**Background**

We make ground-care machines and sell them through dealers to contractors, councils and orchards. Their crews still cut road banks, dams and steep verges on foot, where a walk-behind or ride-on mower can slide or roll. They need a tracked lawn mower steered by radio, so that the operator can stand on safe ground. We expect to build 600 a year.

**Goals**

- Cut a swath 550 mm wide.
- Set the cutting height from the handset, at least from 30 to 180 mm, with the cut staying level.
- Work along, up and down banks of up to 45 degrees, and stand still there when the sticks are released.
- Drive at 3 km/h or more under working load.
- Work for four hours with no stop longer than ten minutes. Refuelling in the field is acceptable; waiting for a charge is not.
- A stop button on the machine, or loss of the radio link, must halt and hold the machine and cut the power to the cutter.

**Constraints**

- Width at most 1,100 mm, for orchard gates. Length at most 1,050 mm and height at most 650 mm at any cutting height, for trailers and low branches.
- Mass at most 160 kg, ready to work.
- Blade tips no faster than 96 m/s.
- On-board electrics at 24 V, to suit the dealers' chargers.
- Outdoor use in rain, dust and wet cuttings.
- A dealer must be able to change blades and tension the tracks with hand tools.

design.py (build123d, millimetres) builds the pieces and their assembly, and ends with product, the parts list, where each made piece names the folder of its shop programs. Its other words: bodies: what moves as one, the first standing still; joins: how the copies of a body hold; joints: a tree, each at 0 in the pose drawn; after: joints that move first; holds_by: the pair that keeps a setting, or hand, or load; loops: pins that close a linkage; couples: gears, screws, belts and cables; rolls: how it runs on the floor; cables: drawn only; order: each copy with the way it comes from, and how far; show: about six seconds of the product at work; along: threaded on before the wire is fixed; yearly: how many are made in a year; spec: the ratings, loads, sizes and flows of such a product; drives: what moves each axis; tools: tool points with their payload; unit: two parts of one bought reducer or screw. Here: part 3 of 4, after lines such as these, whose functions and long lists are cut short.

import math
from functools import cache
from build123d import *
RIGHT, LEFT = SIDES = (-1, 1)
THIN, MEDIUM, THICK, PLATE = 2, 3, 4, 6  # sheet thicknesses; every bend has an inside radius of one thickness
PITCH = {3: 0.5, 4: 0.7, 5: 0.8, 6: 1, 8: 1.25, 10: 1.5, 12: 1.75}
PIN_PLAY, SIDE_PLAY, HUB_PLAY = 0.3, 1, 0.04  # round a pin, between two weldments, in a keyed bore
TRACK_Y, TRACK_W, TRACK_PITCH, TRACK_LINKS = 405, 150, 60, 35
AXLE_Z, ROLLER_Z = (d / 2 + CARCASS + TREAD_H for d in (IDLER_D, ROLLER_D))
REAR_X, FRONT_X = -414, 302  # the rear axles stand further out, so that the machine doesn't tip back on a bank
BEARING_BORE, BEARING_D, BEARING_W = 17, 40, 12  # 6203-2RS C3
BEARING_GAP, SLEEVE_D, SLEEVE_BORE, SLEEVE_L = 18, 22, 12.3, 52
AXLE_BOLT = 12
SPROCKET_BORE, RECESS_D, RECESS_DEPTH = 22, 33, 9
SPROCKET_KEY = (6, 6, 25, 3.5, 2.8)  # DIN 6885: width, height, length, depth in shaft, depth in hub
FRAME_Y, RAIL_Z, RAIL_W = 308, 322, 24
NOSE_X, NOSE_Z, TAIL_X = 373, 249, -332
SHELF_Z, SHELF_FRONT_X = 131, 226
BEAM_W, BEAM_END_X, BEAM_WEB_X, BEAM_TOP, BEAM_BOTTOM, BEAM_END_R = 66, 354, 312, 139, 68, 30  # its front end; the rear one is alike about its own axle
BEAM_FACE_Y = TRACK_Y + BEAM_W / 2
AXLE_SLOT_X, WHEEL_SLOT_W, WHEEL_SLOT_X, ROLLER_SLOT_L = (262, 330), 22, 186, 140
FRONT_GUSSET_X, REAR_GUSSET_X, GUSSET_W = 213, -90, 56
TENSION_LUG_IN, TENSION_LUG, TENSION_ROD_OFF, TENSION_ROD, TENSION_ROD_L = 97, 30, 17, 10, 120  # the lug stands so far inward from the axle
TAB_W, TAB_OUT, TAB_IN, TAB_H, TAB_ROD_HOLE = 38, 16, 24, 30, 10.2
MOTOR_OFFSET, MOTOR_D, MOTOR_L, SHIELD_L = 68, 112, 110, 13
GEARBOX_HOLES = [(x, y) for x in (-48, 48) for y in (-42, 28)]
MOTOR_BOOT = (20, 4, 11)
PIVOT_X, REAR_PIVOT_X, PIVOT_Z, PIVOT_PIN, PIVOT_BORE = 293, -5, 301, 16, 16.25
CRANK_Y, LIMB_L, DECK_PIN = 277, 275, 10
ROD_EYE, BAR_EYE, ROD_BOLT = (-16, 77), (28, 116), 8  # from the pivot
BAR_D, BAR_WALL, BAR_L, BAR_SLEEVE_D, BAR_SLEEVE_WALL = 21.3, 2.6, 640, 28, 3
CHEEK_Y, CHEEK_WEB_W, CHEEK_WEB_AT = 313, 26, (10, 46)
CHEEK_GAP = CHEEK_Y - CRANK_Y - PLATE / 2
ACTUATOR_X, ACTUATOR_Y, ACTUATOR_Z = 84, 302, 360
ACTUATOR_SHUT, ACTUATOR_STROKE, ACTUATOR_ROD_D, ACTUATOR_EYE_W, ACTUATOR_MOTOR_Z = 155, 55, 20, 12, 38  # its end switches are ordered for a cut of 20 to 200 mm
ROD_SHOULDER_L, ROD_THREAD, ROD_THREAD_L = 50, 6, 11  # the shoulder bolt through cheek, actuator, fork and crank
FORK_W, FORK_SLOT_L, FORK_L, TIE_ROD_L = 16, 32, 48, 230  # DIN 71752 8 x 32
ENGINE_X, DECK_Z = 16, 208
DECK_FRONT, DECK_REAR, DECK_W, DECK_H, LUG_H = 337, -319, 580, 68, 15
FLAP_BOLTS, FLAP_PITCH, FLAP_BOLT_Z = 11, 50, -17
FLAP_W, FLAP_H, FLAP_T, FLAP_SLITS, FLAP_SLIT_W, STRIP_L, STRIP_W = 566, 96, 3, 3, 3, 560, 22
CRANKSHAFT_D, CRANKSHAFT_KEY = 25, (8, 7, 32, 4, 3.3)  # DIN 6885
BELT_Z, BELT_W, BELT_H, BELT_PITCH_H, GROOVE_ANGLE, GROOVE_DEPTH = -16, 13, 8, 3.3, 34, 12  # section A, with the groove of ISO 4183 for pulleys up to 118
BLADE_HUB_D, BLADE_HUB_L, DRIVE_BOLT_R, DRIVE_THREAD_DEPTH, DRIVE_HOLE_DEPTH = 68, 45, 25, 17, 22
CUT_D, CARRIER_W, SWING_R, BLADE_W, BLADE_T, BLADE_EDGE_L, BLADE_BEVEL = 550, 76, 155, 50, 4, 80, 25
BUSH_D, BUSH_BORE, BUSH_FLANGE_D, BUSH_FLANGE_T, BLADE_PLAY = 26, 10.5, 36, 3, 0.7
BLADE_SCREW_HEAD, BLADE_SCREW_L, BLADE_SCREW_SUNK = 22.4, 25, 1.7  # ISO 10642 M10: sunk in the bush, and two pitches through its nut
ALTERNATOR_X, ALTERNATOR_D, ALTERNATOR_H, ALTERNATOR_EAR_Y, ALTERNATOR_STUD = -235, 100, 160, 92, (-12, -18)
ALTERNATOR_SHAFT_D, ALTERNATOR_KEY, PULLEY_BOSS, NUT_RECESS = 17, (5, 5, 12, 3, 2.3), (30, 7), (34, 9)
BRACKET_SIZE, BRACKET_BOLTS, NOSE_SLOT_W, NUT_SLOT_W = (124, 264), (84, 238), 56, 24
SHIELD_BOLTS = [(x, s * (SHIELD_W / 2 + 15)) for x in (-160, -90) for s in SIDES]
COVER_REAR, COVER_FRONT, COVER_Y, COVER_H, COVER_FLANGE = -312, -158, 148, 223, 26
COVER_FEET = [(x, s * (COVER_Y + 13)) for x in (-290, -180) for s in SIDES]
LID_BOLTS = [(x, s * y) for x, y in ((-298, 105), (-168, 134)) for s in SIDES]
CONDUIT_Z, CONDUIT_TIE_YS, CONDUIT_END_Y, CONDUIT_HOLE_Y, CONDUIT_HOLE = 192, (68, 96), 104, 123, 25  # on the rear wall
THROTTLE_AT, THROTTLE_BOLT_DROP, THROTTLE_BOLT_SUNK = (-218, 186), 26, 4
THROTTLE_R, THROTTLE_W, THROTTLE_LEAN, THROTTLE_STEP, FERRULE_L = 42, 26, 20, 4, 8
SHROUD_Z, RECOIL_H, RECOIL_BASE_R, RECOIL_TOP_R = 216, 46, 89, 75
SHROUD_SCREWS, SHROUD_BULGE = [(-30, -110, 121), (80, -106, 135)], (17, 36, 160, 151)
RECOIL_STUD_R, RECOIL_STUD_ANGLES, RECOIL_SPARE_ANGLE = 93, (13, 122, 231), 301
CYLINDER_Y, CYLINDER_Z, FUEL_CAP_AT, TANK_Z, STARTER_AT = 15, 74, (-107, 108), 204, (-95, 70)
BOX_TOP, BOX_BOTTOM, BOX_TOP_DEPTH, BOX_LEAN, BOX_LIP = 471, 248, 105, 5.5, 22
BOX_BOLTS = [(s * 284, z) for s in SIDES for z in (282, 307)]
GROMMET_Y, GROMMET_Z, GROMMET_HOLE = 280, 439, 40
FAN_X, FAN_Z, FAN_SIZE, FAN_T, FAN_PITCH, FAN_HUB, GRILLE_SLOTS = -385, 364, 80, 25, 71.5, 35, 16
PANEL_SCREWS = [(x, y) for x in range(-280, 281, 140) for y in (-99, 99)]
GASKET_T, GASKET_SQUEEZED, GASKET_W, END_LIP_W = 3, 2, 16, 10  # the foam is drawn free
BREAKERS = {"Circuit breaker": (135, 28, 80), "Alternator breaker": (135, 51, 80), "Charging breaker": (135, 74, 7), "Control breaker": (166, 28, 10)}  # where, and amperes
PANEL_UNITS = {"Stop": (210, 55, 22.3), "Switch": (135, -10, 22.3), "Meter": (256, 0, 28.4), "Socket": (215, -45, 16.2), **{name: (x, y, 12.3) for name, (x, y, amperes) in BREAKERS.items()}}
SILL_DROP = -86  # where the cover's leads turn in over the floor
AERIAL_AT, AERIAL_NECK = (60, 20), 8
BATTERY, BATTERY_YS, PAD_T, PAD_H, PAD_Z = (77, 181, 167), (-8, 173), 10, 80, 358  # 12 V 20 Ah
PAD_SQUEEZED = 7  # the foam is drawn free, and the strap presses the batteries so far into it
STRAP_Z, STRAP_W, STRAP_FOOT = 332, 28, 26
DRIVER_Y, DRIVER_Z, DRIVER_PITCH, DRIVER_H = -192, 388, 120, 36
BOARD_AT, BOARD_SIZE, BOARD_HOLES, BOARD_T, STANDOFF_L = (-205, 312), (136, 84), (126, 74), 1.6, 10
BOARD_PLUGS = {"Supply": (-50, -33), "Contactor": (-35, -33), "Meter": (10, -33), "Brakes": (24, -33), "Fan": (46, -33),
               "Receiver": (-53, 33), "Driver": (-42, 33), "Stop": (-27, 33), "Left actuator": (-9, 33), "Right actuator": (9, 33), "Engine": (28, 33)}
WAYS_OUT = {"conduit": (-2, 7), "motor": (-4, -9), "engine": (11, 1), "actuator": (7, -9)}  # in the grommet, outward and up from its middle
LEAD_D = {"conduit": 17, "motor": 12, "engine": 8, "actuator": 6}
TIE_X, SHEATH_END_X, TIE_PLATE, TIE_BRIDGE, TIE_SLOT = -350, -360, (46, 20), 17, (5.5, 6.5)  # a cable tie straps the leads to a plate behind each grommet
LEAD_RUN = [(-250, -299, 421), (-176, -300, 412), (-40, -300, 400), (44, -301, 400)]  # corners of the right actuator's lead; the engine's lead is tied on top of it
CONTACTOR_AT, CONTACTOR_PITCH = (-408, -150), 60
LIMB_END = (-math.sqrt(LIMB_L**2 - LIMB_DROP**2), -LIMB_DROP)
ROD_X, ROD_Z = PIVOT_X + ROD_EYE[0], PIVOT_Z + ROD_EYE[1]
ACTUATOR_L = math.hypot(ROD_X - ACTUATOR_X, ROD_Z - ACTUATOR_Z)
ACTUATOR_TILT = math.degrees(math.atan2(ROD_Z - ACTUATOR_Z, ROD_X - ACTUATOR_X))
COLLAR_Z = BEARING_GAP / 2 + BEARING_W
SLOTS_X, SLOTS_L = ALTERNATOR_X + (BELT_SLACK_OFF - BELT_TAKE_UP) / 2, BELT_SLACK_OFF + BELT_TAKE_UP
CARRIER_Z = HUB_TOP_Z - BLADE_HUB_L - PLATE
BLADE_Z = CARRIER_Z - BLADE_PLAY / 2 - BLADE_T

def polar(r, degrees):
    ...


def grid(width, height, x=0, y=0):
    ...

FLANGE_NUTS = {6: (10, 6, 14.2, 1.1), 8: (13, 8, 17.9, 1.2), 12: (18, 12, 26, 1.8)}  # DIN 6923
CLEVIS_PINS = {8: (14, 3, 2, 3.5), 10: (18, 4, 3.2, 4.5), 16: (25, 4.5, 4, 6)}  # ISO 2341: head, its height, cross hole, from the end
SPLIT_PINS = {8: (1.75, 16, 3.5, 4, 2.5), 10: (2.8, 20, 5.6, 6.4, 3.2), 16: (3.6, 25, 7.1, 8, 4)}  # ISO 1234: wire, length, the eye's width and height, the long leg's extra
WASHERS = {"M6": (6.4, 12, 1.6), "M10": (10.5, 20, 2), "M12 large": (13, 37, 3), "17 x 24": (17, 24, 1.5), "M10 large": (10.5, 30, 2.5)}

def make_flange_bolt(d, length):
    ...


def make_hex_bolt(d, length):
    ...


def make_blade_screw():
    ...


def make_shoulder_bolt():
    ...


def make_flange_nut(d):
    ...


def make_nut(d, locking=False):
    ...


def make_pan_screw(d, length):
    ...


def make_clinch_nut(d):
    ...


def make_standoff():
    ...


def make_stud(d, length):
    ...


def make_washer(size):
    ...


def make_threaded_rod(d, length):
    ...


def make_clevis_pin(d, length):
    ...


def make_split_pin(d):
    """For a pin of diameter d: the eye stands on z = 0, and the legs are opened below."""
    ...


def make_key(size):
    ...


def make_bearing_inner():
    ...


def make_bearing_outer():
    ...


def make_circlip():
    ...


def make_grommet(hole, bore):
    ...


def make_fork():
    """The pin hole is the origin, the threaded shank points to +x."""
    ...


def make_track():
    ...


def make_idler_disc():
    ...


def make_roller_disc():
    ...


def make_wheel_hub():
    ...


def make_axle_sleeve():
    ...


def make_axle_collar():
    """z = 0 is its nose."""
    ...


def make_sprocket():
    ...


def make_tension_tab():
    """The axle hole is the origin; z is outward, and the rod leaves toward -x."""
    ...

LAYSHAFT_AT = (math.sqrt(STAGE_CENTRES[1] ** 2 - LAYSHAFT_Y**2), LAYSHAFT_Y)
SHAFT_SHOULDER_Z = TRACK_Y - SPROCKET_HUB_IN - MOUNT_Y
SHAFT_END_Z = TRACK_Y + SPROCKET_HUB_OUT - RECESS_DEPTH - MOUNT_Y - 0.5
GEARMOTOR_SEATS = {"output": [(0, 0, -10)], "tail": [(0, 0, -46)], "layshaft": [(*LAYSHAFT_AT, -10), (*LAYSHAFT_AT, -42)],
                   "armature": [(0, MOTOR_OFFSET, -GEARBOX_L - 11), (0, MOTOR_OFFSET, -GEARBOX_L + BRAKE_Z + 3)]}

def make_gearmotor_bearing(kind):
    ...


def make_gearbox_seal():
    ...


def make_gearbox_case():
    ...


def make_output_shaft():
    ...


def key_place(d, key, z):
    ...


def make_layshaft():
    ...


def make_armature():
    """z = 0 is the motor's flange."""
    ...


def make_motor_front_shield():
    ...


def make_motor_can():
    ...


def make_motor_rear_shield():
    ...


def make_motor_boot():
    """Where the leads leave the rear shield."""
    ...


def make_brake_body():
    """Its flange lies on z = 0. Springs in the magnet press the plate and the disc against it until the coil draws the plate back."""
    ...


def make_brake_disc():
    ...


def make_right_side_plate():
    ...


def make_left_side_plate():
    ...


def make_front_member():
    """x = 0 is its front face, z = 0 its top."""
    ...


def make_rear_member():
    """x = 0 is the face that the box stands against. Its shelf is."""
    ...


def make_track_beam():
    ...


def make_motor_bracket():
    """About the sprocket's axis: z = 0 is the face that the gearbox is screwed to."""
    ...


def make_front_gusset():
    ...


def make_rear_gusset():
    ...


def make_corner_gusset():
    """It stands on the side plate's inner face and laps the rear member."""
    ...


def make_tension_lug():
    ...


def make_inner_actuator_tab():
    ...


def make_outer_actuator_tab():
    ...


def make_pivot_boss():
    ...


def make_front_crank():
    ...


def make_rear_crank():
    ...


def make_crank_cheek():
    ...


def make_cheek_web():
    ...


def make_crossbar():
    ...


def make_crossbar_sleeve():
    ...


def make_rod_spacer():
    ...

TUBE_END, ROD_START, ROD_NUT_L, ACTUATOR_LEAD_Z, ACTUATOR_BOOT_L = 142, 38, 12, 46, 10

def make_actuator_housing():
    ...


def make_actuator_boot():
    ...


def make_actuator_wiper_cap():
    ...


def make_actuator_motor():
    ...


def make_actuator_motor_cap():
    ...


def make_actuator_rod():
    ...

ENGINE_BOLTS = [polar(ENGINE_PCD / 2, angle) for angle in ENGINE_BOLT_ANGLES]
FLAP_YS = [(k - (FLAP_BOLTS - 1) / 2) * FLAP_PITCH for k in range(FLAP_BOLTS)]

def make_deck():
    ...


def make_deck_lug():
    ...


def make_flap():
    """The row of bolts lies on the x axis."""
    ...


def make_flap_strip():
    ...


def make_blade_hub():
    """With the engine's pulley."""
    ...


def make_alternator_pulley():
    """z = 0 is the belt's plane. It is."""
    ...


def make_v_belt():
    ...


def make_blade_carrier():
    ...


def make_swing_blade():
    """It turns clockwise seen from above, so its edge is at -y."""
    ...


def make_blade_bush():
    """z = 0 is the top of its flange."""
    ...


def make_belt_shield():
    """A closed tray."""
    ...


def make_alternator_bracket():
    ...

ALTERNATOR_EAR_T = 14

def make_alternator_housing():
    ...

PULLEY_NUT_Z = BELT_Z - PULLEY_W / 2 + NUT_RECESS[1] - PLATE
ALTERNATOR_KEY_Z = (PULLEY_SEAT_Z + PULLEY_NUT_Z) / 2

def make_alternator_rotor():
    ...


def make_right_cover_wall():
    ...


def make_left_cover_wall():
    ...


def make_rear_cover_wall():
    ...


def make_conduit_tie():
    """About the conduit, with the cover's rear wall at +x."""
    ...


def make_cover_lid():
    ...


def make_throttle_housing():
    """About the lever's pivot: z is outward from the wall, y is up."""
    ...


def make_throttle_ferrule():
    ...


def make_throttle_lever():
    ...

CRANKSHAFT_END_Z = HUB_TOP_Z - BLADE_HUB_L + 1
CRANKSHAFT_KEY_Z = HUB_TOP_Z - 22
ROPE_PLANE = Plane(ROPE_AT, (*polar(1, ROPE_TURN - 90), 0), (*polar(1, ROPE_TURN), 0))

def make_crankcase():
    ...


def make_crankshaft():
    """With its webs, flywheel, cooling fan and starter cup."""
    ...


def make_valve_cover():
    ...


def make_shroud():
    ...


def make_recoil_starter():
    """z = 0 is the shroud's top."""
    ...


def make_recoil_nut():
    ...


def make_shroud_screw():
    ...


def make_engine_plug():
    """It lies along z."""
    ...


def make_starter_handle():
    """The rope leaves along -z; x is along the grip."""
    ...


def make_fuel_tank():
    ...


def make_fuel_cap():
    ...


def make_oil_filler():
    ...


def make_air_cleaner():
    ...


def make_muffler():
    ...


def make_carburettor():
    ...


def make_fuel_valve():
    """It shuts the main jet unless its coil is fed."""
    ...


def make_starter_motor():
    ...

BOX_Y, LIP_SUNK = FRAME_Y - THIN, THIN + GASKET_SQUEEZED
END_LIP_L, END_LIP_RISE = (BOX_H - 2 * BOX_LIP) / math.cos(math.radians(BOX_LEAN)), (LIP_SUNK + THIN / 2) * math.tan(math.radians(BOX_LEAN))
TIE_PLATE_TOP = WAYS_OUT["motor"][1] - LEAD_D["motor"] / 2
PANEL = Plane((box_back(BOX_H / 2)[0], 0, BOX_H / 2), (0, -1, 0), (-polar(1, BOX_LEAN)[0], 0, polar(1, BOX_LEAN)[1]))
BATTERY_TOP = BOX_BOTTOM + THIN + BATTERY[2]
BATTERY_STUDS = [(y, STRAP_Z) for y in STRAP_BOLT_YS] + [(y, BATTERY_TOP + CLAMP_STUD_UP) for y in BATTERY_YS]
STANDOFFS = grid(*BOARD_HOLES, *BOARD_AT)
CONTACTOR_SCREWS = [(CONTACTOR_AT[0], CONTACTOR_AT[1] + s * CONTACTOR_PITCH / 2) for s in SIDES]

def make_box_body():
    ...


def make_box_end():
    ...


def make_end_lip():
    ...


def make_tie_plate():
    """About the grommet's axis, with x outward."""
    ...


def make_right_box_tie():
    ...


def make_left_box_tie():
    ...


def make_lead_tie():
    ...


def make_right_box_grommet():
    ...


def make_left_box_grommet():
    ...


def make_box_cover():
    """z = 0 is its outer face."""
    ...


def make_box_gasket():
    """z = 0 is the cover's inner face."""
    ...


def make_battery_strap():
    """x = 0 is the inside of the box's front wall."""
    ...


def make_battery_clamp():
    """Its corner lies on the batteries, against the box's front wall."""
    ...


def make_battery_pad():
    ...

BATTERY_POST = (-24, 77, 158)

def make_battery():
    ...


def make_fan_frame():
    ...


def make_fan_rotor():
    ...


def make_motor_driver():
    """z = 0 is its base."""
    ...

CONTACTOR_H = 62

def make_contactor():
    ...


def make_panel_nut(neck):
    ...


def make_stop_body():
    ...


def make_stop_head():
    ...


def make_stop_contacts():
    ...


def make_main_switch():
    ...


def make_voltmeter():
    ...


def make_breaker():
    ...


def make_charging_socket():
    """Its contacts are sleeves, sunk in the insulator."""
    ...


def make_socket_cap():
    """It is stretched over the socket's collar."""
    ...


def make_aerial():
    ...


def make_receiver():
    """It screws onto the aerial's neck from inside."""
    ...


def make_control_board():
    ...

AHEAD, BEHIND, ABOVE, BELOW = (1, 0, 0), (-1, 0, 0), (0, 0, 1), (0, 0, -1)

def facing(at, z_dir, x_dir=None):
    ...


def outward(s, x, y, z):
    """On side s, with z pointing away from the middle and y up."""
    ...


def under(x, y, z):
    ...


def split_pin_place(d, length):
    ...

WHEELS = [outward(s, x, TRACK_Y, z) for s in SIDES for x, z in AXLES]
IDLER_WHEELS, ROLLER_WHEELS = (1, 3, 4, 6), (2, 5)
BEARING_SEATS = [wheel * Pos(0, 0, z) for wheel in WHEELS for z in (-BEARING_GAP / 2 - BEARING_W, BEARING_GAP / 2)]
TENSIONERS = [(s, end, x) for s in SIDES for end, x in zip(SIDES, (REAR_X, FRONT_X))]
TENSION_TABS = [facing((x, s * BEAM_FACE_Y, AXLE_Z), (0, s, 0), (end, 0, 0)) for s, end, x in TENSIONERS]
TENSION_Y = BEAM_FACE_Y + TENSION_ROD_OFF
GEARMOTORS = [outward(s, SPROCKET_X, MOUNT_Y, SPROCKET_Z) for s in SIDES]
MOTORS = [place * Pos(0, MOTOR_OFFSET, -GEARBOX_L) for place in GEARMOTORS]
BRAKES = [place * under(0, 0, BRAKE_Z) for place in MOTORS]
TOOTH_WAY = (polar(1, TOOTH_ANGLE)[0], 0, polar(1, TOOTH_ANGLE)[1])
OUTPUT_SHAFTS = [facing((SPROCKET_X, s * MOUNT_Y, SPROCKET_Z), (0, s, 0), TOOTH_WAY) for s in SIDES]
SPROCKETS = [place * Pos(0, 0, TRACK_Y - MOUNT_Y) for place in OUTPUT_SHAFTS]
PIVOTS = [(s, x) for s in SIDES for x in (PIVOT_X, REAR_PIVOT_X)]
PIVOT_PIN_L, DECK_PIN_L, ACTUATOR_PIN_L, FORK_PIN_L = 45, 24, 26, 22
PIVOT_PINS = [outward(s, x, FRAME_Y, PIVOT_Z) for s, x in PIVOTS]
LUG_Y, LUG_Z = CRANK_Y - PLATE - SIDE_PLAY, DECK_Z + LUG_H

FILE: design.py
DECK_PINS = [facing((x + LIMB_END[0], s * (LUG_Y - PLATE / 2), LUG_Z), (0, -s, 0), AHEAD) for s, x in PIVOTS]
REAR_ROD_X, BAR_X, BAR_Z = REAR_PIVOT_X + ROD_EYE[0], PIVOT_X + BAR_EYE[0], PIVOT_Z + BAR_EYE[1]
FORKS = [facing((x, s * CRANK_Y, ROD_Z), ABOVE, way) for s in SIDES for x, way in ((ROD_X, BEHIND), (REAR_ROD_X, AHEAD))]
ROD_BOLTS = [outward(s, ROD_X, CHEEK_Y + THICK, ROD_Z) for s in SIDES]
FORK_PINS = [facing((REAR_ROD_X, s * (CRANK_Y + FORK_W / 2), ROD_Z), (0, s, 0), ABOVE) for s in SIDES]
ACTUATORS = [Pos(ACTUATOR_X, s * ACTUATOR_Y, ACTUATOR_Z) * Rot(0, -ACTUATOR_TILT, 0) for s in SIDES]
ACTUATOR_WAY = (polar(1, ACTUATOR_TILT)[0], 0, polar(1, ACTUATOR_TILT)[1])
TAB_OFF = (ACTUATOR_EYE_W + THICK) / 2
ACTUATOR_PINS = [facing((ACTUATOR_X, s * (ACTUATOR_Y + TAB_OFF + THICK / 2), ACTUATOR_Z), (0, s, 0), ABOVE) for s in SIDES]
DECK = Pos(ENGINE_X, 0, DECK_Z)
FLAPS = [DECK * facing((x, 0, FLAP_BOLT_Z), (end, 0, 0), (0, end, 0)) for end, x in ((1, DECK_FRONT), (-1, DECK_REAR))]
ALTERNATOR = DECK * Pos(ALTERNATOR_X, 0, PLATE)
ALTERNATOR_EARS = [(ALTERNATOR_X, s * ALTERNATOR_EAR_Y) for s in SIDES]
BLADES = [DECK * Rot(0, 0, turn) * Pos(SWING_R, 0, 0) for turn in (0, 180)]
BUSH_Z = CARRIER_Z - BLADE_T - BLADE_PLAY
THROTTLE = DECK * outward(RIGHT, THROTTLE_AT[0], COVER_Y, THROTTLE_AT[1])
THROTTLE_BOLTS = [THROTTLE * Pos(x, y) for x, y in ((0, 0), (THROTTLE_BOLT_DROP, -12))]
BOX = Pos(TAIL_X, 0, BOX_BOTTOM)
COVER = BOX * PANEL.location
ON_COVER = {name: COVER * Pos(x, y) for name, (x, y, d) in {**PANEL_UNITS, "Aerial": (*AERIAL_AT, AERIAL_NECK + PIN_PLAY)}.items()}
INSIDE_X, FLOOR_Z = TAIL_X - THIN, BOX_BOTTOM + THIN
BATTERY_X = INSIDE_X - PAD_SQUEEZED - BATTERY[0] / 2
FAN = facing((FAN_X, -BOX_Y, FAN_Z), (0, 1, 0), BEHIND)
BOARD = facing((TAIL_X - STANDOFF_L, *BOARD_AT), BEHIND, (0, -1, 0))
DRIVER = facing((INSIDE_X, DRIVER_Y, DRIVER_Z), BEHIND, (0, -1, 0))
GROMMETS = [facing((TAIL_X, s * GROMMET_Y, GROMMET_Z), AHEAD, (0, 1, 0)) for s in SIDES]
BOX_TIES = [facing((TIE_X, s * GROMMET_Y, GROMMET_Z), (s, 0, 0), (0, s, 0)) for s in SIDES]
LEAD_TIES = [facing((Vector(a) + Vector(b)) / 2, Vector(b) - Vector(a), Vector(ABOVE).cross(Vector(b) - Vector(a))) for a, b in zip(LEAD_RUN, LEAD_RUN[1:])]
CONDUIT_X = COVER_REAR - LEAD_D["conduit"] / 2
ENGINE_PLUG = DECK * facing((114, -150, 183), (1, 4, 0))

if __name__ == "__main__":
    assembly = Compound(children=[
        Pos(TAIL_X, 0, 0) * make_rear_member(),  # Rear member-1
        Pos(0, -FRAME_Y, 0) * make_right_side_plate(),  # Right side plate-1
        Pos(0, FRAME_Y, 0) * make_left_side_plate(),  # Left side plate-1
        Pos(NOSE_X, 0, RAIL_Z) * make_front_member(),  # Front member-1
        *[Pos(0, s * TRACK_Y, 0) * make_track_beam() for s in SIDES],  # Track beam
        *[place * make_motor_bracket() for place in GEARMOTORS],  # Motor bracket
        *[facing((FRONT_GUSSET_X, s * FRAME_Y, SHELF_Z), (s, 0, 0), (0, s, 0)) * make_front_gusset() for s in SIDES],  # Front gusset
        *[facing((REAR_GUSSET_X, s * FRAME_Y, SHELF_Z), (s, 0, 0), (0, s, 0)) * make_rear_gusset() for s in SIDES],  # Rear gusset
        *[facing((TAIL_X + 1.5 * THICK, s * (FRAME_Y - THICK), SHELF_Z + THICK), (-s, 0, 0), (0, -s, 0)) * make_corner_gusset() for s in SIDES],  # Corner gusset
        *[facing((x - end * TENSION_LUG_IN, s * BEAM_FACE_Y, AXLE_Z), (-s, 0, 0), ABOVE) * make_tension_lug() for s, end, x in TENSIONERS],  # Tension lug
        *[Pos(ACTUATOR_X, s * (ACTUATOR_Y - TAB_OFF - SIDE_PLAY), ACTUATOR_Z) * make_inner_actuator_tab() for s in SIDES],  # Inner actuator tab
        *[Pos(ACTUATOR_X, s * (ACTUATOR_Y + TAB_OFF), ACTUATOR_Z) * make_outer_actuator_tab() for s in SIDES],  # Outer actuator tab
        *[facing((x, s * (FRAME_Y - THICK), PIVOT_Z), (0, -s, 0)) * make_pivot_boss() for s, x in PIVOTS],  # Pivot boss

        *[place * make_wheel_hub() for place in WHEELS],  # Wheel hub
        *[WHEELS[k - 1] * make_idler_disc() for k in IDLER_WHEELS],  # Idler disc
        *[WHEELS[k - 1] * make_roller_disc() for k in ROLLER_WHEELS],  # Roller disc
        *[place * make_bearing_outer() for place in BEARING_SEATS],  # Wheel bearing outer ring
        *[place * make_bearing_inner() for place in BEARING_SEATS],  # Wheel bearing inner ring
        *[place * Rot(turn, 0, 0) * Pos(0, 0, BEARING_GAP / 2 + BEARING_W) * make_circlip() for place in WHEELS for turn in (180, 0)],  # Circlip
        *[place * make_axle_sleeve() for place in WHEELS],  # Axle sleeve
        *[place * Rot(turn, 0, 0) * Pos(0, 0, COLLAR_Z) * make_axle_collar() for place in WHEELS for turn in (180, 0)],  # Axle collar
        *[place * Pos(0, 0, THICK) * make_flange_bolt(AXLE_BOLT, 90) for place in TENSION_TABS],  # Idler bolt
        *[WHEELS[k - 1] * Pos(0, 0, BEAM_W / 2) * make_flange_bolt(AXLE_BOLT, 90) for k in ROLLER_WHEELS],  # Roller bolt
        *[place * under(0, 0, -BEAM_W / 2) * make_washer("M12 large") for place in WHEELS],  # Axle washer
        *[place * under(0, 0, -BEAM_W / 2 - WASHERS["M12 large"][2]) * make_nut(AXLE_BOLT, True) for place in WHEELS],  # Axle nut
        *[place * make_tension_tab() for place in TENSION_TABS],  # Tension tab
        *[place * facing((THICK - TAB_IN, 0, TENSION_ROD_OFF), AHEAD) * make_threaded_rod(TENSION_ROD, TENSION_ROD_L) for place in TENSION_TABS],  # Tension rod
        *[facing((x - end * (TENSION_LUG_IN - PLATE / 2), s * TENSION_Y, AXLE_Z), (end, 0, 0), ABOVE) * make_nut(TENSION_ROD) for s, end, x in TENSIONERS],  # Tension nut
        *[facing((x - end * (TENSION_LUG_IN + PLATE / 2), s * TENSION_Y, AXLE_Z), (-end, 0, 0), ABOVE) * make_nut(TENSION_ROD) for s, end, x in TENSIONERS],  # Tension lock nut
        *[Pos(0, s * TRACK_Y, 0) * make_track() for s in SIDES],  # Track

        *[place * make_gearbox_case() for place in GEARMOTORS],  # Gearbox case
        *[place * Pos(0, 0, 2) * make_gearbox_seal() for place in GEARMOTORS],  # Gearbox seal
        *[place * Pos(at) * make_gearmotor_bearing("output") for place in GEARMOTORS for at in GEARMOTOR_SEATS["output"]],  # Output bearing
        *[place * Pos(at) * make_gearmotor_bearing("tail") for place in GEARMOTORS for at in GEARMOTOR_SEATS["tail"]],  # Tail bearing
        *[place * Pos(at) * make_gearmotor_bearing("layshaft") for place in GEARMOTORS for at in GEARMOTOR_SEATS["layshaft"]],  # Layshaft bearing
        *[place * Pos(at) * make_gearmotor_bearing("armature") for place in GEARMOTORS for at in GEARMOTOR_SEATS["armature"]],  # Armature bearing
        *[place * make_output_shaft() for place in OUTPUT_SHAFTS],  # Output shaft

        *[place * Pos(LAYSHAFT_AT) * make_layshaft() for place in GEARMOTORS],  # Layshaft
        *[place * make_armature() for place in MOTORS],  # Armature
        *[place * make_motor_front_shield() for place in MOTORS],  # Motor front shield
        *[place * make_motor_can() for place in MOTORS],  # Motor can
        *[place * make_motor_rear_shield() for place in MOTORS],  # Motor rear shield
        *[place * make_motor_boot() for place in MOTORS],  # Motor boot
        *[place * make_brake_body() for place in BRAKES],  # Brake body
        *[place * make_brake_disc() for place in BRAKES],  # Brake disc
        *[place * Pos(x, y, THICK) * make_flange_bolt(8, 20) for place in GEARMOTORS for x, y in GEARBOX_HOLES],  # Gearbox bolt
        *[place * key_place(SPROCKET_BORE, SPROCKET_KEY, (SHAFT_SHOULDER_Z + SHAFT_END_Z) / 2) * make_key(SPROCKET_KEY) for place in OUTPUT_SHAFTS],  # Sprocket key
        *[place * make_sprocket() for place in SPROCKETS],  # Sprocket
        *[place * make_washer("M10 large") for place in SPROCKETS],  # Sprocket washer
        *[place * Pos(0, 0, WASHERS["M10 large"][2]) * make_hex_bolt(10, 20) for place in SPROCKETS],  # Sprocket bolt

        facing((BAR_X, -BAR_L / 2, BAR_Z), (0, 1, 0)) * make_crossbar(),  # Crossbar-1
        *[Pos(PIVOT_X, s * CRANK_Y, PIVOT_Z) * make_front_crank() for s in SIDES],  # Front crank
        *[Pos(PIVOT_X, s * (CHEEK_Y + THICK / 2), PIVOT_Z) * make_crank_cheek() for s in SIDES],  # Crank cheek
        *[Pos(PIVOT_X + CHEEK_WEB_AT[0], s * (CHEEK_Y - CHEEK_GAP / 2), PIVOT_Z + CHEEK_WEB_AT[1]) * make_cheek_web() for s in SIDES],  # Cheek web
        *[outward(s, BAR_X, CHEEK_Y - CHEEK_GAP, BAR_Z) * make_crossbar_sleeve() for s in SIDES],  # Crossbar sleeve
        *[Pos(REAR_PIVOT_X, s * CRANK_Y, PIVOT_Z) * make_rear_crank() for s in SIDES],  # Rear crank
        *[place * make_clevis_pin(PIVOT_PIN, PIVOT_PIN_L) for place in PIVOT_PINS],  # Pivot pin
        *[facing((x, s * (CRANK_Y - PLATE / 2 - SIDE_PLAY), PIVOT_Z), (0, -s, 0)) * make_washer("17 x 24") for s, x in PIVOTS],  # Pivot washer
        *[place * split_pin_place(PIVOT_PIN, PIVOT_PIN_L) * make_split_pin(PIVOT_PIN) for place in PIVOT_PINS],  # Pivot split pin
        *[facing(((ROD_X + REAR_ROD_X + TIE_ROD_L) / 2, s * CRANK_Y, ROD_Z), AHEAD) * make_threaded_rod(ROD_BOLT, TIE_ROD_L) for s in SIDES],  # Tie rod
        *[place * make_fork() for place in FORKS],  # Fork end
        *[place * facing((FORK_L, 0, 0), AHEAD, ABOVE) * make_nut(ROD_BOLT) for place in FORKS],  # Fork lock nut
        *[place * make_clevis_pin(ROD_BOLT, FORK_PIN_L) for place in FORK_PINS],  # Fork pin
        *[place * split_pin_place(ROD_BOLT, FORK_PIN_L) * make_split_pin(ROD_BOLT) for place in FORK_PINS],  # Fork split pin
        *[place * make_shoulder_bolt() for place in ROD_BOLTS],  # Rod bolt
        *[outward(s, ROD_X, CRANK_Y + FORK_W / 2 + PIN_PLAY / 2, ROD_Z) * make_rod_spacer() for s in SIDES],  # Rod spacer
        *[place * under(0, 0, -ROD_SHOULDER_L) * make_washer("M6") for place in ROD_BOLTS],  # Rod washer
        *[place * under(0, 0, -ROD_SHOULDER_L - WASHERS["M6"][2]) * make_nut(ROD_THREAD, True) for place in ROD_BOLTS],  # Rod nut
        *[place * make_actuator_housing() for place in ACTUATORS],  # Actuator housing
        *[place * make_actuator_boot() for place in ACTUATORS],  # Actuator boot
        *[place * make_actuator_wiper_cap() for place in ACTUATORS],  # Actuator wiper cap
        *[place * make_actuator_motor() for place in ACTUATORS],  # Actuator motor
        *[place * make_actuator_motor_cap() for place in ACTUATORS],  # Actuator motor cap
        *[place * Pos(ACTUATOR_L - ACTUATOR_SHUT, 0, 0) * make_actuator_rod() for place in ACTUATORS],  # Actuator rod
        *[place * make_clevis_pin(ROD_BOLT, ACTUATOR_PIN_L) for place in ACTUATOR_PINS],  # Actuator pin
        *[place * split_pin_place(ROD_BOLT, ACTUATOR_PIN_L) * make_split_pin(ROD_BOLT) for place in ACTUATOR_PINS],  # Actuator split pin

        DECK * make_deck(),  # Deck-1
        *[Pos(x + LIMB_END[0], s * LUG_Y, LUG_Z) * make_deck_lug() for s, x in PIVOTS],  # Deck lug
        *[place * make_clevis_pin(DECK_PIN, DECK_PIN_L) for place in DECK_PINS],  # Deck pin
        *[outward(s, x + LIMB_END[0], CRANK_Y + PLATE / 2 + 2 * SIDE_PLAY, LUG_Z) * make_washer("M10") for s, x in PIVOTS],  # Deck pin washer
        *[place * split_pin_place(DECK_PIN, DECK_PIN_L) * make_split_pin(DECK_PIN) for place in DECK_PINS],  # Deck split pin
        *[place * make_flap() for place in FLAPS],  # Flap
        *[place * Pos(0, 0, FLAP_T) * make_flap_strip() for place in FLAPS],  # Flap strip
        *[place * Pos(y, 0, FLAP_T + THIN) * make_flange_bolt(6, 16) for place in FLAPS for y in FLAP_YS],  # Flap bolt
        *[place * under(y, 0, -MEDIUM) * make_flange_nut(6) for place in FLAPS for y in FLAP_YS],  # Flap nut

        DECK * make_crankcase(),  # Crankcase-1
        DECK * make_crankshaft(),  # Crankshaft-1
        DECK * make_valve_cover(),  # Valve cover-1
        DECK * make_shroud(),  # Engine shroud-1
        *[DECK * facing(at, (0, RIGHT, 0)) * make_shroud_screw() for at in SHROUD_SCREWS],  # Shroud screw
        ENGINE_PLUG * make_engine_plug(),  # Engine plug-1
        DECK * Pos(0, 0, SHROUD_Z) * make_recoil_starter(),  # Recoil starter-1
        *[DECK * Pos(*polar(RECOIL_STUD_R, angle), SHROUD_Z + 3) * make_recoil_nut() for angle in RECOIL_STUD_ANGLES],  # Recoil starter nut
        DECK * ROPE_PLANE.location * make_starter_handle(),  # Starter handle-1
        DECK * make_fuel_tank(),  # Fuel tank-1
        DECK * Pos(*FUEL_CAP_AT, TANK_Z + 16) * make_fuel_cap(),  # Fuel cap-1
        DECK * make_oil_filler(),  # Oil filler-1
        DECK * make_air_cleaner(),  # Air cleaner-1
        DECK * make_muffler(),  # Muffler-1
        DECK * make_carburettor(),  # Carburettor-1
        DECK * make_fuel_valve(),  # Fuel valve-1
        DECK * make_starter_motor(),  # Starter motor-1
        *[DECK * under(x, y, -MEDIUM) * make_flange_bolt(8, 20) for x, y in ENGINE_BOLTS],  # Engine bolt
        DECK * key_place(CRANKSHAFT_D, CRANKSHAFT_KEY, CRANKSHAFT_KEY_Z) * make_key(CRANKSHAFT_KEY),  # Crankshaft key-1
        DECK * Pos(0, 0, BELT_Z) * make_blade_hub(),  # Blade hub-1
        DECK * Pos(0, 0, CARRIER_Z) * make_blade_carrier(),  # Blade carrier-1
        DECK * under(0, 0, CARRIER_Z) * make_flange_bolt(10, 30),  # Cutter bolt-1
        *[DECK * under(0, s * DRIVE_BOLT_R, CARRIER_Z) * make_flange_bolt(8, 20) for s in SIDES],  # Carrier bolt
        *[place * Pos(0, 0, BLADE_Z) * make_swing_blade() for place in BLADES],  # Swing blade
        *[place * Pos(0, 0, BUSH_Z) * make_blade_bush() for place in BLADES],  # Blade bush
        *[place * under(0, 0, BUSH_Z - BUSH_FLANGE_T + BLADE_SCREW_SUNK) * make_blade_screw() for place in BLADES],  # Blade bolt
        *[place * Pos(0, 0, CARRIER_Z + PLATE) * make_nut(10, True) for place in BLADES],  # Blade nut

        DECK * Pos(SLOTS_X, 0, 0) * make_alternator_bracket(),  # Alternator bracket-1
        *[DECK * Pos(x, y, PLATE) * make_flange_bolt(8, 20) for x, y in grid(*BRACKET_BOLTS, SLOTS_X)],  # Bracket bolt
        *[DECK * under(x, y, -MEDIUM) * make_flange_nut(8) for x, y in grid(*BRACKET_BOLTS, SLOTS_X)],  # Bracket nut
        ALTERNATOR * make_alternator_housing(),  # Alternator housing-1
        ALTERNATOR * make_alternator_rotor(),  # Alternator rotor-1
        *[DECK * Pos(x, y, PLATE + ALTERNATOR_EAR_T) * make_flange_bolt(8, 30) for x, y in ALTERNATOR_EARS],  # Alternator bolt
        *[DECK * under(x, y, 0) * make_flange_nut(8) for x, y in ALTERNATOR_EARS],  # Alternator nut
        ALTERNATOR * key_place(ALTERNATOR_SHAFT_D, ALTERNATOR_KEY, ALTERNATOR_KEY_Z) * make_key(ALTERNATOR_KEY),  # Alternator key-1
        DECK * Pos(ALTERNATOR_X, 0, BELT_Z) * make_alternator_pulley(),  # Alternator pulley-1
        ALTERNATOR * under(0, 0, PULLEY_NUT_Z) * make_flange_nut(12),  # Pulley nut-1
        DECK * Pos(0, 0, BELT_Z) * make_v_belt(),  # V-belt-1
        DECK * Pos(0, 0, -MEDIUM) * make_belt_shield(),  # Belt shield-1
        *[DECK * under(x, y, -MEDIUM - THIN) * make_flange_bolt(6, 12) for x, y in SHIELD_BOLTS],  # Shield bolt
        *[DECK * Pos(x, y, 0) * make_clinch_nut(6) for x, y in SHIELD_BOLTS],  # Shield nut

        DECK * make_rear_cover_wall(),  # Rear cover wall-1
        DECK * make_right_cover_wall(),  # Right cover wall-1
        DECK * make_left_cover_wall(),  # Left cover wall-1
        *[DECK * under(x, y, COVER_H - THIN) * make_clinch_nut(6) for x, y in LID_BOLTS],  # Lid clinch nut
        *[DECK * Pos(x, y, THIN) * make_flange_bolt(6, 12) for x, y in COVER_FEET],  # Cover bolt
        *[DECK * under(x, y, -MEDIUM) * make_flange_nut(6) for x, y in COVER_FEET],  # Cover nut
        DECK * Pos(0, 0, COVER_H) * make_cover_lid(),  # Cover lid-1
        *[DECK * Pos(x, y, COVER_H + THIN) * make_flange_bolt(6, 12) for x, y in LID_BOLTS],  # Lid bolt
        DECK * facing((COVER_REAR, CONDUIT_HOLE_Y, CONDUIT_Z), BEHIND) * make_grommet(CONDUIT_HOLE, 19),  # Cover grommet-1
        *[DECK * outward(RIGHT, CONDUIT_X, -y, CONDUIT_Z) * make_conduit_tie() for y in CONDUIT_TIE_YS],  # Conduit tie
        THROTTLE * make_throttle_housing(),  # Throttle housing-1
        THROTTLE * make_throttle_ferrule(),  # Throttle ferrule-1
        THROTTLE * Pos(0, 0, THROTTLE_W / 2) * Rot(0, 0, THROTTLE_LEAN) * make_throttle_lever(),  # Throttle lever-1
        *[place * Pos(0, 0, THROTTLE_W - THROTTLE_BOLT_SUNK) * make_flange_bolt(6, 35) for place in THROTTLE_BOLTS],  # Throttle bolt
        *[place * under(0, 0, -THIN) * make_flange_nut(6) for place in THROTTLE_BOLTS],  # Throttle nut

        BOX * make_box_body(),  # Box body-1
        *[BOX * Pos(0, s * (BOX_Y + THIN / 2), 0) * make_box_end() for s in SIDES],  # Box end
        *[COVER * Pos(-s * (BOX_Y - END_LIP_W / 2), END_LIP_RISE, -LIP_SUNK - THIN) * make_end_lip() for s in SIDES],  # End lip
        *[facing((TIE_X, s * GROMMET_Y, GROMMET_Z + TIE_PLATE_TOP - THIN), ABOVE, (0, s, 0)) * make_tie_plate() for s in SIDES],  # Tie plate
        *[COVER * under(x, y, -LIP_SUNK - THIN) * make_clinch_nut(5) for x, y in PANEL_SCREWS],  # Box clinch nut
        *[facing((TAIL_X, y, z), BEHIND) * make_standoff() for y, z in STANDOFFS],  # Standoff
        *[facing((TAIL_X, y, z), BEHIND) * make_stud(6, 16) for y, z in BATTERY_STUDS],  # Battery stud
        *[facing((INSIDE_X, y, z), BEHIND) * make_flange_bolt(8, 16) for y, z in BOX_BOLTS],  # Box bolt
        *[facing((TAIL_X + THICK, y, z), AHEAD) * make_flange_nut(8) for y, z in BOX_BOLTS],  # Box nut
        GROMMETS[0] * make_right_box_grommet(),  # Right box grommet-1
        GROMMETS[1] * make_left_box_grommet(),  # Left box grommet-1
        BOX_TIES[0] * make_right_box_tie(),  # Right box tie-1
        BOX_TIES[1] * make_left_box_tie(),  # Left box tie-1
        *[place * make_lead_tie() for place in LEAD_TIES],  # Lead tie
        FAN * make_fan_frame(),  # Fan frame-1
        FAN * make_fan_rotor(),  # Fan rotor-1
        *[FAN * under(x, y, -THIN) * make_pan_screw(4, 35) for x, y in grid(FAN_PITCH, FAN_PITCH)],  # Fan screw
        *[FAN * Pos(x, y, FAN_T) * make_nut(4, True) for x, y in grid(FAN_PITCH, FAN_PITCH)],  # Fan nut
        DRIVER * make_motor_driver(),  # Motor driver-1
        *[DRIVER * under(s * DRIVER_PITCH / 2, 0, -THIN) * make_pan_screw(5, 10) for s in SIDES],  # Driver screw
        Pos(*CONTACTOR_AT, FLOOR_Z) * make_contactor(),  # Contactor-1
        *[under(x, y, BOX_BOTTOM) * make_pan_screw(5, 10) for x, y in CONTACTOR_SCREWS],  # Contactor screw
        BOARD * make_control_board(),  # Control board-1
        *[BOARD * Pos(x, y, BOARD_T) * make_pan_screw(3, 8) for x, y in grid(*BOARD_HOLES)],  # Board screw
        facing((INSIDE_X, sum(BATTERY_YS) / 2, PAD_Z), BEHIND, (0, 1, 0)) * make_battery_pad(),  # Battery pad-1
        *[Pos(BATTERY_X, y, FLOOR_Z) * make_battery() for y in BATTERY_YS],  # Battery
        Pos(INSIDE_X, 0, STRAP_Z) * make_battery_strap(),  # Battery strap-1
        Pos(INSIDE_X, sum(BATTERY_YS) / 2, BATTERY_TOP) * make_battery_clamp(),  # Battery clamp-1
        *[facing((INSIDE_X - THIN, y, z), BEHIND) * make_flange_nut(6) for y, z in BATTERY_STUDS],  # Battery nut
        COVER * make_box_cover(),  # Box cover-1
        COVER * Pos(0, 0, -THIN) * make_box_gasket(),  # Box gasket-1
        *[COVER * Pos(x, y) * make_pan_screw(5, 12) for x, y in PANEL_SCREWS],  # Box cover screw
        ON_COVER["Stop"] * make_stop_body(),  # Stop button body-1
        ON_COVER["Stop"] * make_stop_head(),  # Stop button head-1
        ON_COVER["Stop"] * make_stop_contacts(),  # Stop button contacts-1
        *[ON_COVER[name] * under(0, 0, -THIN) * make_panel_nut(22) for name in ("Stop", "Switch")],  # Switch nut
        ON_COVER["Switch"] * make_main_switch(),  # Main switch-1
        ON_COVER["Meter"] * make_voltmeter(),  # Voltmeter-1
        ON_COVER["Meter"] * under(0, 0, -THIN) * make_panel_nut(28),  # Voltmeter nut-1
        ON_COVER["Circuit breaker"] * make_breaker(),  # Circuit breaker-1
        ON_COVER["Alternator breaker"] * make_breaker(),  # Alternator breaker-1
        ON_COVER["Charging breaker"] * make_breaker(),  # Charging breaker-1
        ON_COVER["Control breaker"] * make_breaker(),  # Control breaker-1
        *[ON_COVER[name] * under(0, 0, -THIN) * make_panel_nut(12) for name in BREAKERS],  # Breaker nut
        ON_COVER["Socket"] * make_charging_socket(),  # Charging socket-1
        ON_COVER["Socket"] * make_socket_cap(),  # Socket cap-1
        ON_COVER["Socket"] * under(0, 0, -THIN) * make_panel_nut(16),  # Socket nut-1
        ON_COVER["Aerial"] * make_aerial(),  # Aerial-1
        ON_COVER["Aerial"] * make_receiver(),  # Receiver-1
    ])


# ---------------------------------------------------------------- the product

BLACK, ZINC, YELLOW_ZINC, ALUMINIUM, MATT = "black paint", "zinc steel", "#b8a064 steel", "aluminium", "#262626 plastic"
S235, DC01 = "mild steel S235", "steel DC01"
HANDS = [(1, "right", RIGHT), (2, "left", LEFT)]
GEARMOTOR = "brushed motor 24 V 500 W with spring-applied brake 3 N m, 24 V 15 W, and offset two-stage spur gearbox 36:1, shaft 22"
ACTUATOR = "electric linear actuator 24 V, 1500 N, 6 mm/s, stroke 55, self-locking, with end switches"
ENGINE = "vertical-shaft four-stroke petrol engine 224 cc, 4.5 kW, governed to 3000 rpm, shaft 25, with recoil starter, 24 V starter motor and 24 V fuel cut-off solenoid"
ALTERNATOR_NAME = "permanent-magnet alternator 28 V 1500 W with rectifier and regulator, shaft 17"
WHEEL_BEARING = "sealed ball bearing 6203-2RS C3, 17 x 40 x 12"
PATCH = ", with a thread-locking patch DIN 267-28"  # on every screw that has no locking nut
CABLE_TIE = "cable tie 4.8 x 200, nylon, 220 N"
THROTTLE_NAME = "hand throttle lever with friction pivot and sheathed cable"
FAN_NAME = "axial fan 80 x 80 x 25, 24 V, 64 m3/h"
STOP_NAME = "emergency stop button 22 mm, 40 mm head, twist release, 2 NC"


def copies(name, *numbers):
    return [f"{name}-{k}" for k in numbers]


def first(name, count):
    return copies(name, *range(1, count + 1))


def each(k, *names):
    return [f"{name}-{k}" for name in names]


def made(material, finish, *names):
    return {name: {"folder": name.lower().replace(" ", "_"), "material": material, "finish": finish} for name in names}


def unit(bought, material, finish, grams, *threads, **more):
    return {"bought": bought, "material": material, "finish": finish, "grams": grams, **({"threads": list(threads)} if threads else {}), **more}


def thread(male, d, start, end, pitch=None):
    start, end = ([0, 0, at] if isinstance(at, (int, float)) else list(at) for at in (start, end))
    return {"male": male, "d": d, "pitch": pitch or PITCH[d], "from": start, "to": end}


def flange_bolt(d, length, finish=ZINC, lock=""):
    return unit(f"hex flange bolt M{d} x {length}, class 8.8, zinc plated, DIN 6921{lock}", "steel", finish, round(0.0056 * d * d * length + 0.02 * d**3, 1), thread(True, d, 0, -length))


def pan_screw(d, length):
    return unit(f"cross-recessed pan head screw M{d} x {length}, zinc plated, ISO 7045{PATCH}", "steel", ZINC, round(0.0056 * d * d * length + 0.012 * d**3, 1), thread(True, d, 0, -length))


def flange_nut(d):
    return unit(f"serrated flange nut M{d}, class 8, zinc plated, DIN 6923", "steel", ZINC, {6: 3.8, 8: 7.9, 12: 22.3}[d], thread(False, d, 0, FLANGE_NUTS[d][1]))


def clevis_pin(d, length, finish=ZINC):
    return unit(f"clevis pin ISO2341 B {d} x {length}, {CLEVIS_PINS[d][2]} mm cross hole, zinc-plated", "steel", finish, round(0.0062 * d * d * (length + d / 1.4)))


def split_pin(d):
    return unit(f"opened split pin ISO1234 {CLEVIS_PINS[d][2]} x {SPLIT_PINS[d][1]}, in {d} mm pin, zinc-plated steel", "mild steel", ZINC, {8: 0.4, 10: 1.4, 16: 2.9}[d], set=True)


def key(size):
    return unit("parallel key DIN6885 A {} x {} x {}, steel C45".format(*size), "steel", "steel", round(0.0075 * math.prod(size[:3]), 1))


def grommet(hole, bore, kind=""):
    return unit(f"rubber grommet{kind} for a {hole} mm hole, {hole} x {bore}, 2 mm panel", "rubber", "black rubber", {25: 3, 40: 7}[hole], flexible=True)


def panel_part(bought, finish, grams, neck, behind=12):
    return unit(bought, "pa6", finish, grams, thread(True, neck, -behind, -0.5, 1))


def panel_nut(neck):
    return unit(f"panel nut M{neck} x 1", "brass", "nickel", neck / 4, thread(False, neck, 0, 4, 1))


def put(names, way=None, travel=30, **more):
    return {"put": [names] if isinstance(names, str) else names, **({"from": list(way), "travel": travel} if way else {}), **more}


def hinge(name, on, at, axis=(0, 1, 0), **more):
    return {"name": name, "type": "hinge", "on": on, "moves": name, "at": list(at), "axis": list(axis), **more}


def point(place, x=0, y=0, z=0):
    return list((place * Pos(x, y, z)).position)


def way(place, x=0, y=0, z=1):
    return list((place * Pos(x, y, z)).position - place.position)


def side_plate_of(k):
    return ("Right side plate-1", "Left side plate-1")[k - 1]


def disc_of(wheel):
    return f"Idler disc-{IDLER_WHEELS.index(wheel) + 1}" if wheel in IDLER_WHEELS else f"Roller disc-{ROLLER_WHEELS.index(wheel) + 1}"


def pair(name, k):
    return copies(name, 2 * k - 1, 2 * k)


def gearmotor_parts(k):
    return [*each(k, "Gearbox case", "Gearbox seal", "Output bearing", "Tail bearing", "Output shaft", "Layshaft", "Armature", "Motor front shield", "Motor can", "Motor rear shield", "Motor boot", "Brake body", "Brake disc"),
            *pair("Layshaft bearing", k), *pair("Armature bearing", k)]


def actuator_parts(k):
    return each(k, "Actuator housing", "Actuator boot", "Actuator wiper cap", "Actuator motor", "Actuator motor cap")


WHEEL_NAMES = [f"{hand} {name}" for k, hand, s in HANDS for name in ("rear idler", "roller", "front idler")]
TENSIONER_NAMES = [f"{hand} {end} tensioner" for k, hand, s in HANDS for end in ("rear", "front")]
TENSION_TRAVEL = FRONT_X - AXLE_SLOT_X[0]
ENGINE_PARTS = [*each(1, "Crankcase", "Valve cover", "Engine shroud", "Recoil starter", "Starter handle", "Fuel tank", "Fuel cap", "Oil filler", "Air cleaner", "Muffler", "Carburettor", "Fuel valve", "Starter motor"),
                *first("Recoil starter nut", 3), *first("Shroud screw", 2)]
COVER_WAY = way(COVER)
INTO_COVER = way(COVER, z=-1)


def cable(d, finish, *corners):
    """It runs from end to end and takes each corner (x, y, z) in the widest arc; a body's name stands before the corners that it carries."""
    body, carriers, points = "frame", [], []
    for corner in corners:
        if isinstance(corner, str):
            body = corner
        else:
            carriers.append(body)
            points.append(Vector(corner))
    legs = [b - a for a, b in zip(points, points[1:])]
    room = [leg.length / (1 if k in (0, len(legs) - 1) else 2) for k, leg in enumerate(legs)]
    through = [(carriers[0], points[0], legs[0])]
    for k in range(1, len(legs)):
        reach = min(room[k - 1], room[k])
        through += [(carriers[k], points[k] - legs[k - 1].normalized() * reach, legs[k - 1]), (carriers[k], points[k] + legs[k].normalized() * reach, legs[k])]
    through.append((carriers[-1], points[-1], legs[-1]))
    through = [now for now, before in zip(through, [None, *through]) if not before or (now[1] - before[1]).length > 0.5]
    return {"d": d, "finish": finish, "through": [[on, [round(v, 1) for v in at], [round(v, 3) for v in heading.normalized()]] for on, at, heading in through]}


def mouth(name, x=SHEATH_END_X, s=RIGHT, aside=0, up=0):
    """On a lead's straight run through the box's grommet."""
    return x, s * (GROMMET_Y + WAYS_OUT[name][0] + aside), GROMMET_Z + WAYS_OUT[name][1] + up


def on_cover(name, *corners):
    return [point(ON_COVER[name], *corner) for corner in corners]


def sill(y, x, inside=-12):
    """A lead from the cover runs down to its lower edge and in over the floor, so that the cover can be folded back."""
    return [low := point(COVER, -y, SILL_DROP, inside), (x, y, low[2])]


def conduit_end(x=0, z=0, y=CONDUIT_END_Y):
    return point(DECK, CONDUIT_X + x, y, CONDUIT_Z + z)


def into_cover(z, inside):
    """A wire leaves the conduit's end and turns in through the grommet."""
    return [conduit_end(z=z), conduit_end(z=z, y=CONDUIT_HOLE_Y + 2), conduit_end(inside, z, CONDUIT_HOLE_Y + 2)]


def alternator_stud(x, y, z):
    return point(ALTERNATOR, ALTERNATOR_STUD[0] + x, ALTERNATOR_STUD[1] + y, ALTERNATOR_H + z)


def plug(name, out, aside=0):
    """The pad on the board, and a corner that stands so far out from it."""
    return [point(BOARD * Pos(BOARD_PLUGS[name]), aside, 0, z) for z in (BOARD_T, out)]


def terminal(y, z, out):
    """A corner that stands so far out from the driver, and its terminal."""
    return [point(DRIVER, y, z, DRIVER_H + gap) for gap in (out, 0)]


def post(battery, s, y=0, z=0):
    return BATTERY_X + BATTERY_POST[0], BATTERY_YS[battery] + s * BATTERY_POST[1] + y, FLOOR_Z + BATTERY_POST[2] + z


def stud(s, z=0):
    return CONTACTOR_AT[0], CONTACTOR_AT[1] + s * 11, FLOOR_Z + CONTACTOR_H + z


def motor_lead(k, up=MOTOR_BOOT[1] + LEAD_D["motor"] / 2 - 0.5, back=0):
    return point(MOTORS[k - 1], 0, MOTOR_D / 2 + up, SHIELD_L / 2 - MOTOR_L - back)


def actuator_lead(k, back=0, up=0):
    return point(ACTUATORS[k - 1], 12 - ACTUATOR_BOOT_L - back, 0, ACTUATOR_LEAD_Z + up)


SHEATH, RED = "black rubber", "red rubber"


def wheel_steps(n):
    k, hand, s = HANDS[(n - 1) // 3]
    out, back = (0, s, 0), (0, -s, 0)
    (inner_clip, outer_clip), rings = pair("Circlip", n), [each(j, "Wheel bearing outer ring", "Wheel bearing inner ring") for j in (2 * n - 1, 2 * n)]
    return [{"group": WHEEL_NAMES[n - 1], "steps": [put(f"Wheel hub-{n}"), put(disc_of(n), out, 40), put(inner_clip, back, 12), put(rings[0], out, 55), put(f"Axle sleeve-{n}", out, 60), put(rings[1], out, 25), put(outer_clip, out, 12),
                                                    put(f"Axle collar-{2 * n - 1}", back, 12), put(f"Axle collar-{2 * n}", out, 12)]},
            put(f"@{WHEEL_NAMES[n - 1]}", BELOW, 130)]

def tensioner_steps(n):
    s, end, x = TENSIONERS[n - 1]
    name = TENSIONER_NAMES[n - 1]
    return [{"group": name, "steps": [put(f"Tension tab-{n}"), put(f"Tension rod-{n}", (-end, 0, 0), 10), put(f"Tension nut-{n}", (-end, 0, 0), 60)]}, put(f"@{name}", (end, 0, 0), 200),
            put(f"Tension lock nut-{n}", (-end, 0, 0), 45), put(f"Idler bolt-{n}", (0, s, 0), 95), *[put(part, (0, -s, 0), 25) for part in each(IDLER_WHEELS[n - 1], "Axle washer", "Axle nut")]]


def running_gear_steps(k, s):
    out, back = (0, s, 0), (0, -s, 0)
    return [put([f"Motor bracket-{k}", f"Front gusset-{k}", f"Rear gusset-{k}"], out, 60), put(f"Track beam-{k}", out, 20), put(pair("Tension lug", k), out, 10), put(f"Inner actuator tab-{k}", ABOVE, 10), put(f"Outer actuator tab-{k}", out, 10),
            put(pair("Pivot boss", k), back, 30), put(f"Corner gusset-{k}", AHEAD, 10)]


def drive_steps(k, s):
    out, back = (0, s, 0), (0, -s, 0)
    return [put(gearmotor_parts(k), back, 110), put(copies("Gearbox bolt", *range(4 * k - 3, 4 * k + 1)), out, 25), put(f"Sprocket key-{k}", TOOTH_WAY, 8), put(f"Sprocket-{k}", out, 70), put(f"Sprocket washer-{k}", out, 15), put(f"Sprocket bolt-{k}", out, 30),
            *[step for n in range(3 * k - 2, 3 * k + 1) for step in wheel_steps(n)], put(f"Roller bolt-{k}", out, 95), *[put(part, back, 30) for part in each(ROLLER_WHEELS[k - 1], "Axle washer", "Axle nut")],
            *tensioner_steps(2 * k - 1), *tensioner_steps(2 * k)]


def pin_steps(k, s):
    out, back = (0, s, 0), (0, -s, 0)
    return [put(f"Rear crank-{k}", back, 20), put(pair("Pivot pin", k), out, 50), put(pair("Pivot washer", k), back, 15), put(pair("Pivot split pin", k), (s, 0, 0), 30)]


def linkage_steps(k, hand, s):
    out, back = (0, s, 0), (0, -s, 0)
    (front_fork, rear_fork), (front_nut, rear_nut) = pair("Fork end", k), pair("Fork lock nut", k)
    return [put(pair("Deck pin", k), back, 25), put(pair("Deck pin washer", k), out, 10), put(pair("Deck split pin", k), BEHIND, 22),
            {"group": f"{hand} tie rod", "steps": [put(f"Tie rod-{k}"), put(front_nut, AHEAD, 25), put(rear_nut, BEHIND, 25), put(front_fork, AHEAD, 18), put(rear_fork, BEHIND, 18)]}, put(f"@{hand} tie rod", ABOVE, 70),
            put(f"Fork pin-{k}", out, 25), put(f"Fork split pin-{k}", BELOW, 18), put([*actuator_parts(k), f"Actuator rod-{k}"], ABOVE, 80), put(f"Rod spacer-{k}", ABOVE, 30),
            put(f"Rod bolt-{k}", out, 65), put(f"Rod washer-{k}", back, 15), put(f"Rod nut-{k}", back, 15), put(f"Actuator pin-{k}", out, 28), put(f"Actuator split pin-{k}", BELOW, 18)]


def flap_steps(k, out):
    numbers = range((k - 1) * FLAP_BOLTS + 1, k * FLAP_BOLTS + 1)
    return [put(f"Flap-{k}", out, 10), put(f"Flap strip-{k}", out, 10), put(copies("Flap bolt", *numbers), out, 20), put(copies("Flap nut", *numbers), [-v for v in out], 12)]


product = {
    "name": "Tracked remote control lawn mower",
    "yearly": 600,
    "pieces": {
        **made(S235, BLACK, "Rear member", "Front member", "Track beam", "Motor bracket", "Front gusset", "Rear gusset", "Tension lug", "Inner actuator tab", "Outer actuator tab", "Pivot boss",
               "Crossbar", "Crank cheek", "Cheek web", "Crossbar sleeve", "Deck", "Deck lug", "Alternator bracket"),
        **made("structural steel S355", BLACK, "Right side plate", "Left side plate", "Corner gusset", "Front crank", "Rear crank"),
        **made("structural steel S355", ZINC, "Blade carrier"),
        **made(DC01, BLACK, "Flap strip", "Belt shield", "Rear cover wall", "Right cover wall", "Left cover wall", "Cover lid", "Box body", "Box end", "End lip", "Tie plate", "Box cover", "Battery strap", "Battery clamp"),
        **made(S235, ZINC, "Wheel hub", "Idler disc", "Roller disc", "Tension tab", "Rod spacer"),
        **made("steel C45", ZINC, "Axle sleeve", "Axle collar", "Blade hub", "Alternator pulley"),
        **made("steel C45", "blackened steel", "Blade bush"),
        **made("cast steel", BLACK, "Sprocket"),
        **made("wear steel 450 HB", BLACK, "Swing blade"),
        **made("rubber NR", "#303030 rubber", "Flap"),
        **made("foam", "#303030 rubber", "Battery pad"),
        **made("FR4", "green plastic", "Control board"),
        "Track": unit("rubber track belt 150 x 60 x 35, on steel cords", "rubber", "#383838 rubber", 10400, flexible=True),
        "V-belt": unit("cogged V-belt AX28, 13 x 8, inside length 710", "rubber", "black rubber", 80, flexible=True),

        "Gearbox case": unit(GEARMOTOR, "aluminium", ALUMINIUM, 1450, *[thread(False, 8, (x, y, 0), (x, y, -18)) for x, y in GEARBOX_HOLES]),
        "Gearbox seal": unit(GEARMOTOR, "rubber NBR", "black rubber", 9),
        "Output bearing": unit(GEARMOTOR, "steel", "steel", 80),
        "Tail bearing": unit(GEARMOTOR, "steel", "steel", 45),
        "Layshaft bearing": unit(GEARMOTOR, "steel", "steel", 12),
        "Armature bearing": unit(GEARMOTOR, "steel", "steel", 37),
        "Output shaft": unit(GEARMOTOR, "steel", "steel", 750, thread(False, 10, SHAFT_END_Z, SHAFT_END_Z - 22)),
        "Layshaft": unit(GEARMOTOR, "steel", "steel", 270),
        "Armature": unit(GEARMOTOR, "steel", "copper", 1650),
        "Motor front shield": unit(GEARMOTOR, "aluminium", ALUMINIUM, 200),
        "Motor can": unit(GEARMOTOR, "steel", BLACK, 1350),
        "Motor rear shield": unit(GEARMOTOR, "aluminium", ALUMINIUM, 200),
        "Motor boot": unit(GEARMOTOR, "rubber", "black rubber", 2),
        "Brake body": unit(GEARMOTOR, "steel", BLACK, 500),
        "Brake disc": unit(GEARMOTOR, "steel", "blackened steel", 60),
        "Actuator housing": unit(ACTUATOR, "aluminium", ALUMINIUM, 400),
        "Actuator boot": unit(ACTUATOR, "rubber", "black rubber", 1),
        "Actuator wiper cap": unit(ACTUATOR, "pa6", "black plastic", 10),
        "Actuator motor": unit(ACTUATOR, "steel", "#4d5660 paint", 340),
        "Actuator motor cap": unit(ACTUATOR, "aluminium", ALUMINIUM, 20),
        "Actuator rod": unit(ACTUATOR, "aluminium", ALUMINIUM, 130),
        "Crankcase": unit(ENGINE, "aluminium", ALUMINIUM, 5600, *[thread(False, 8, (x, y, 0), (x, y, 16)) for x, y in ENGINE_BOLTS]),
        "Crankshaft": unit(ENGINE, "steel", "steel", 4600, thread(False, 10, CRANKSHAFT_END_Z, CRANKSHAFT_END_Z + 26)),
        "Valve cover": unit(ENGINE, "aluminium", ALUMINIUM, 160),
        "Engine shroud": unit(ENGINE, "pp", MATT, 750),
        "Shroud screw": unit(ENGINE, "steel", ZINC, 3),
        "Engine plug": unit("sealed four-pole cable plug and socket, latching", "pa66", "white plastic", 3),
        "Recoil starter": unit(ENGINE, "steel", MATT, 650),
        "Recoil starter nut": unit(ENGINE, "steel", ZINC, 4),
        "Starter handle": unit(ENGINE, "pp", MATT, 35),
        "Fuel tank": unit(ENGINE, "hdpe", MATT, 450),
        "Fuel cap": unit(ENGINE, "hdpe", MATT, 40),
        "Oil filler": unit(ENGINE, "pa6", MATT, 60),
        "Air cleaner": unit(ENGINE, "pp", MATT, 380),
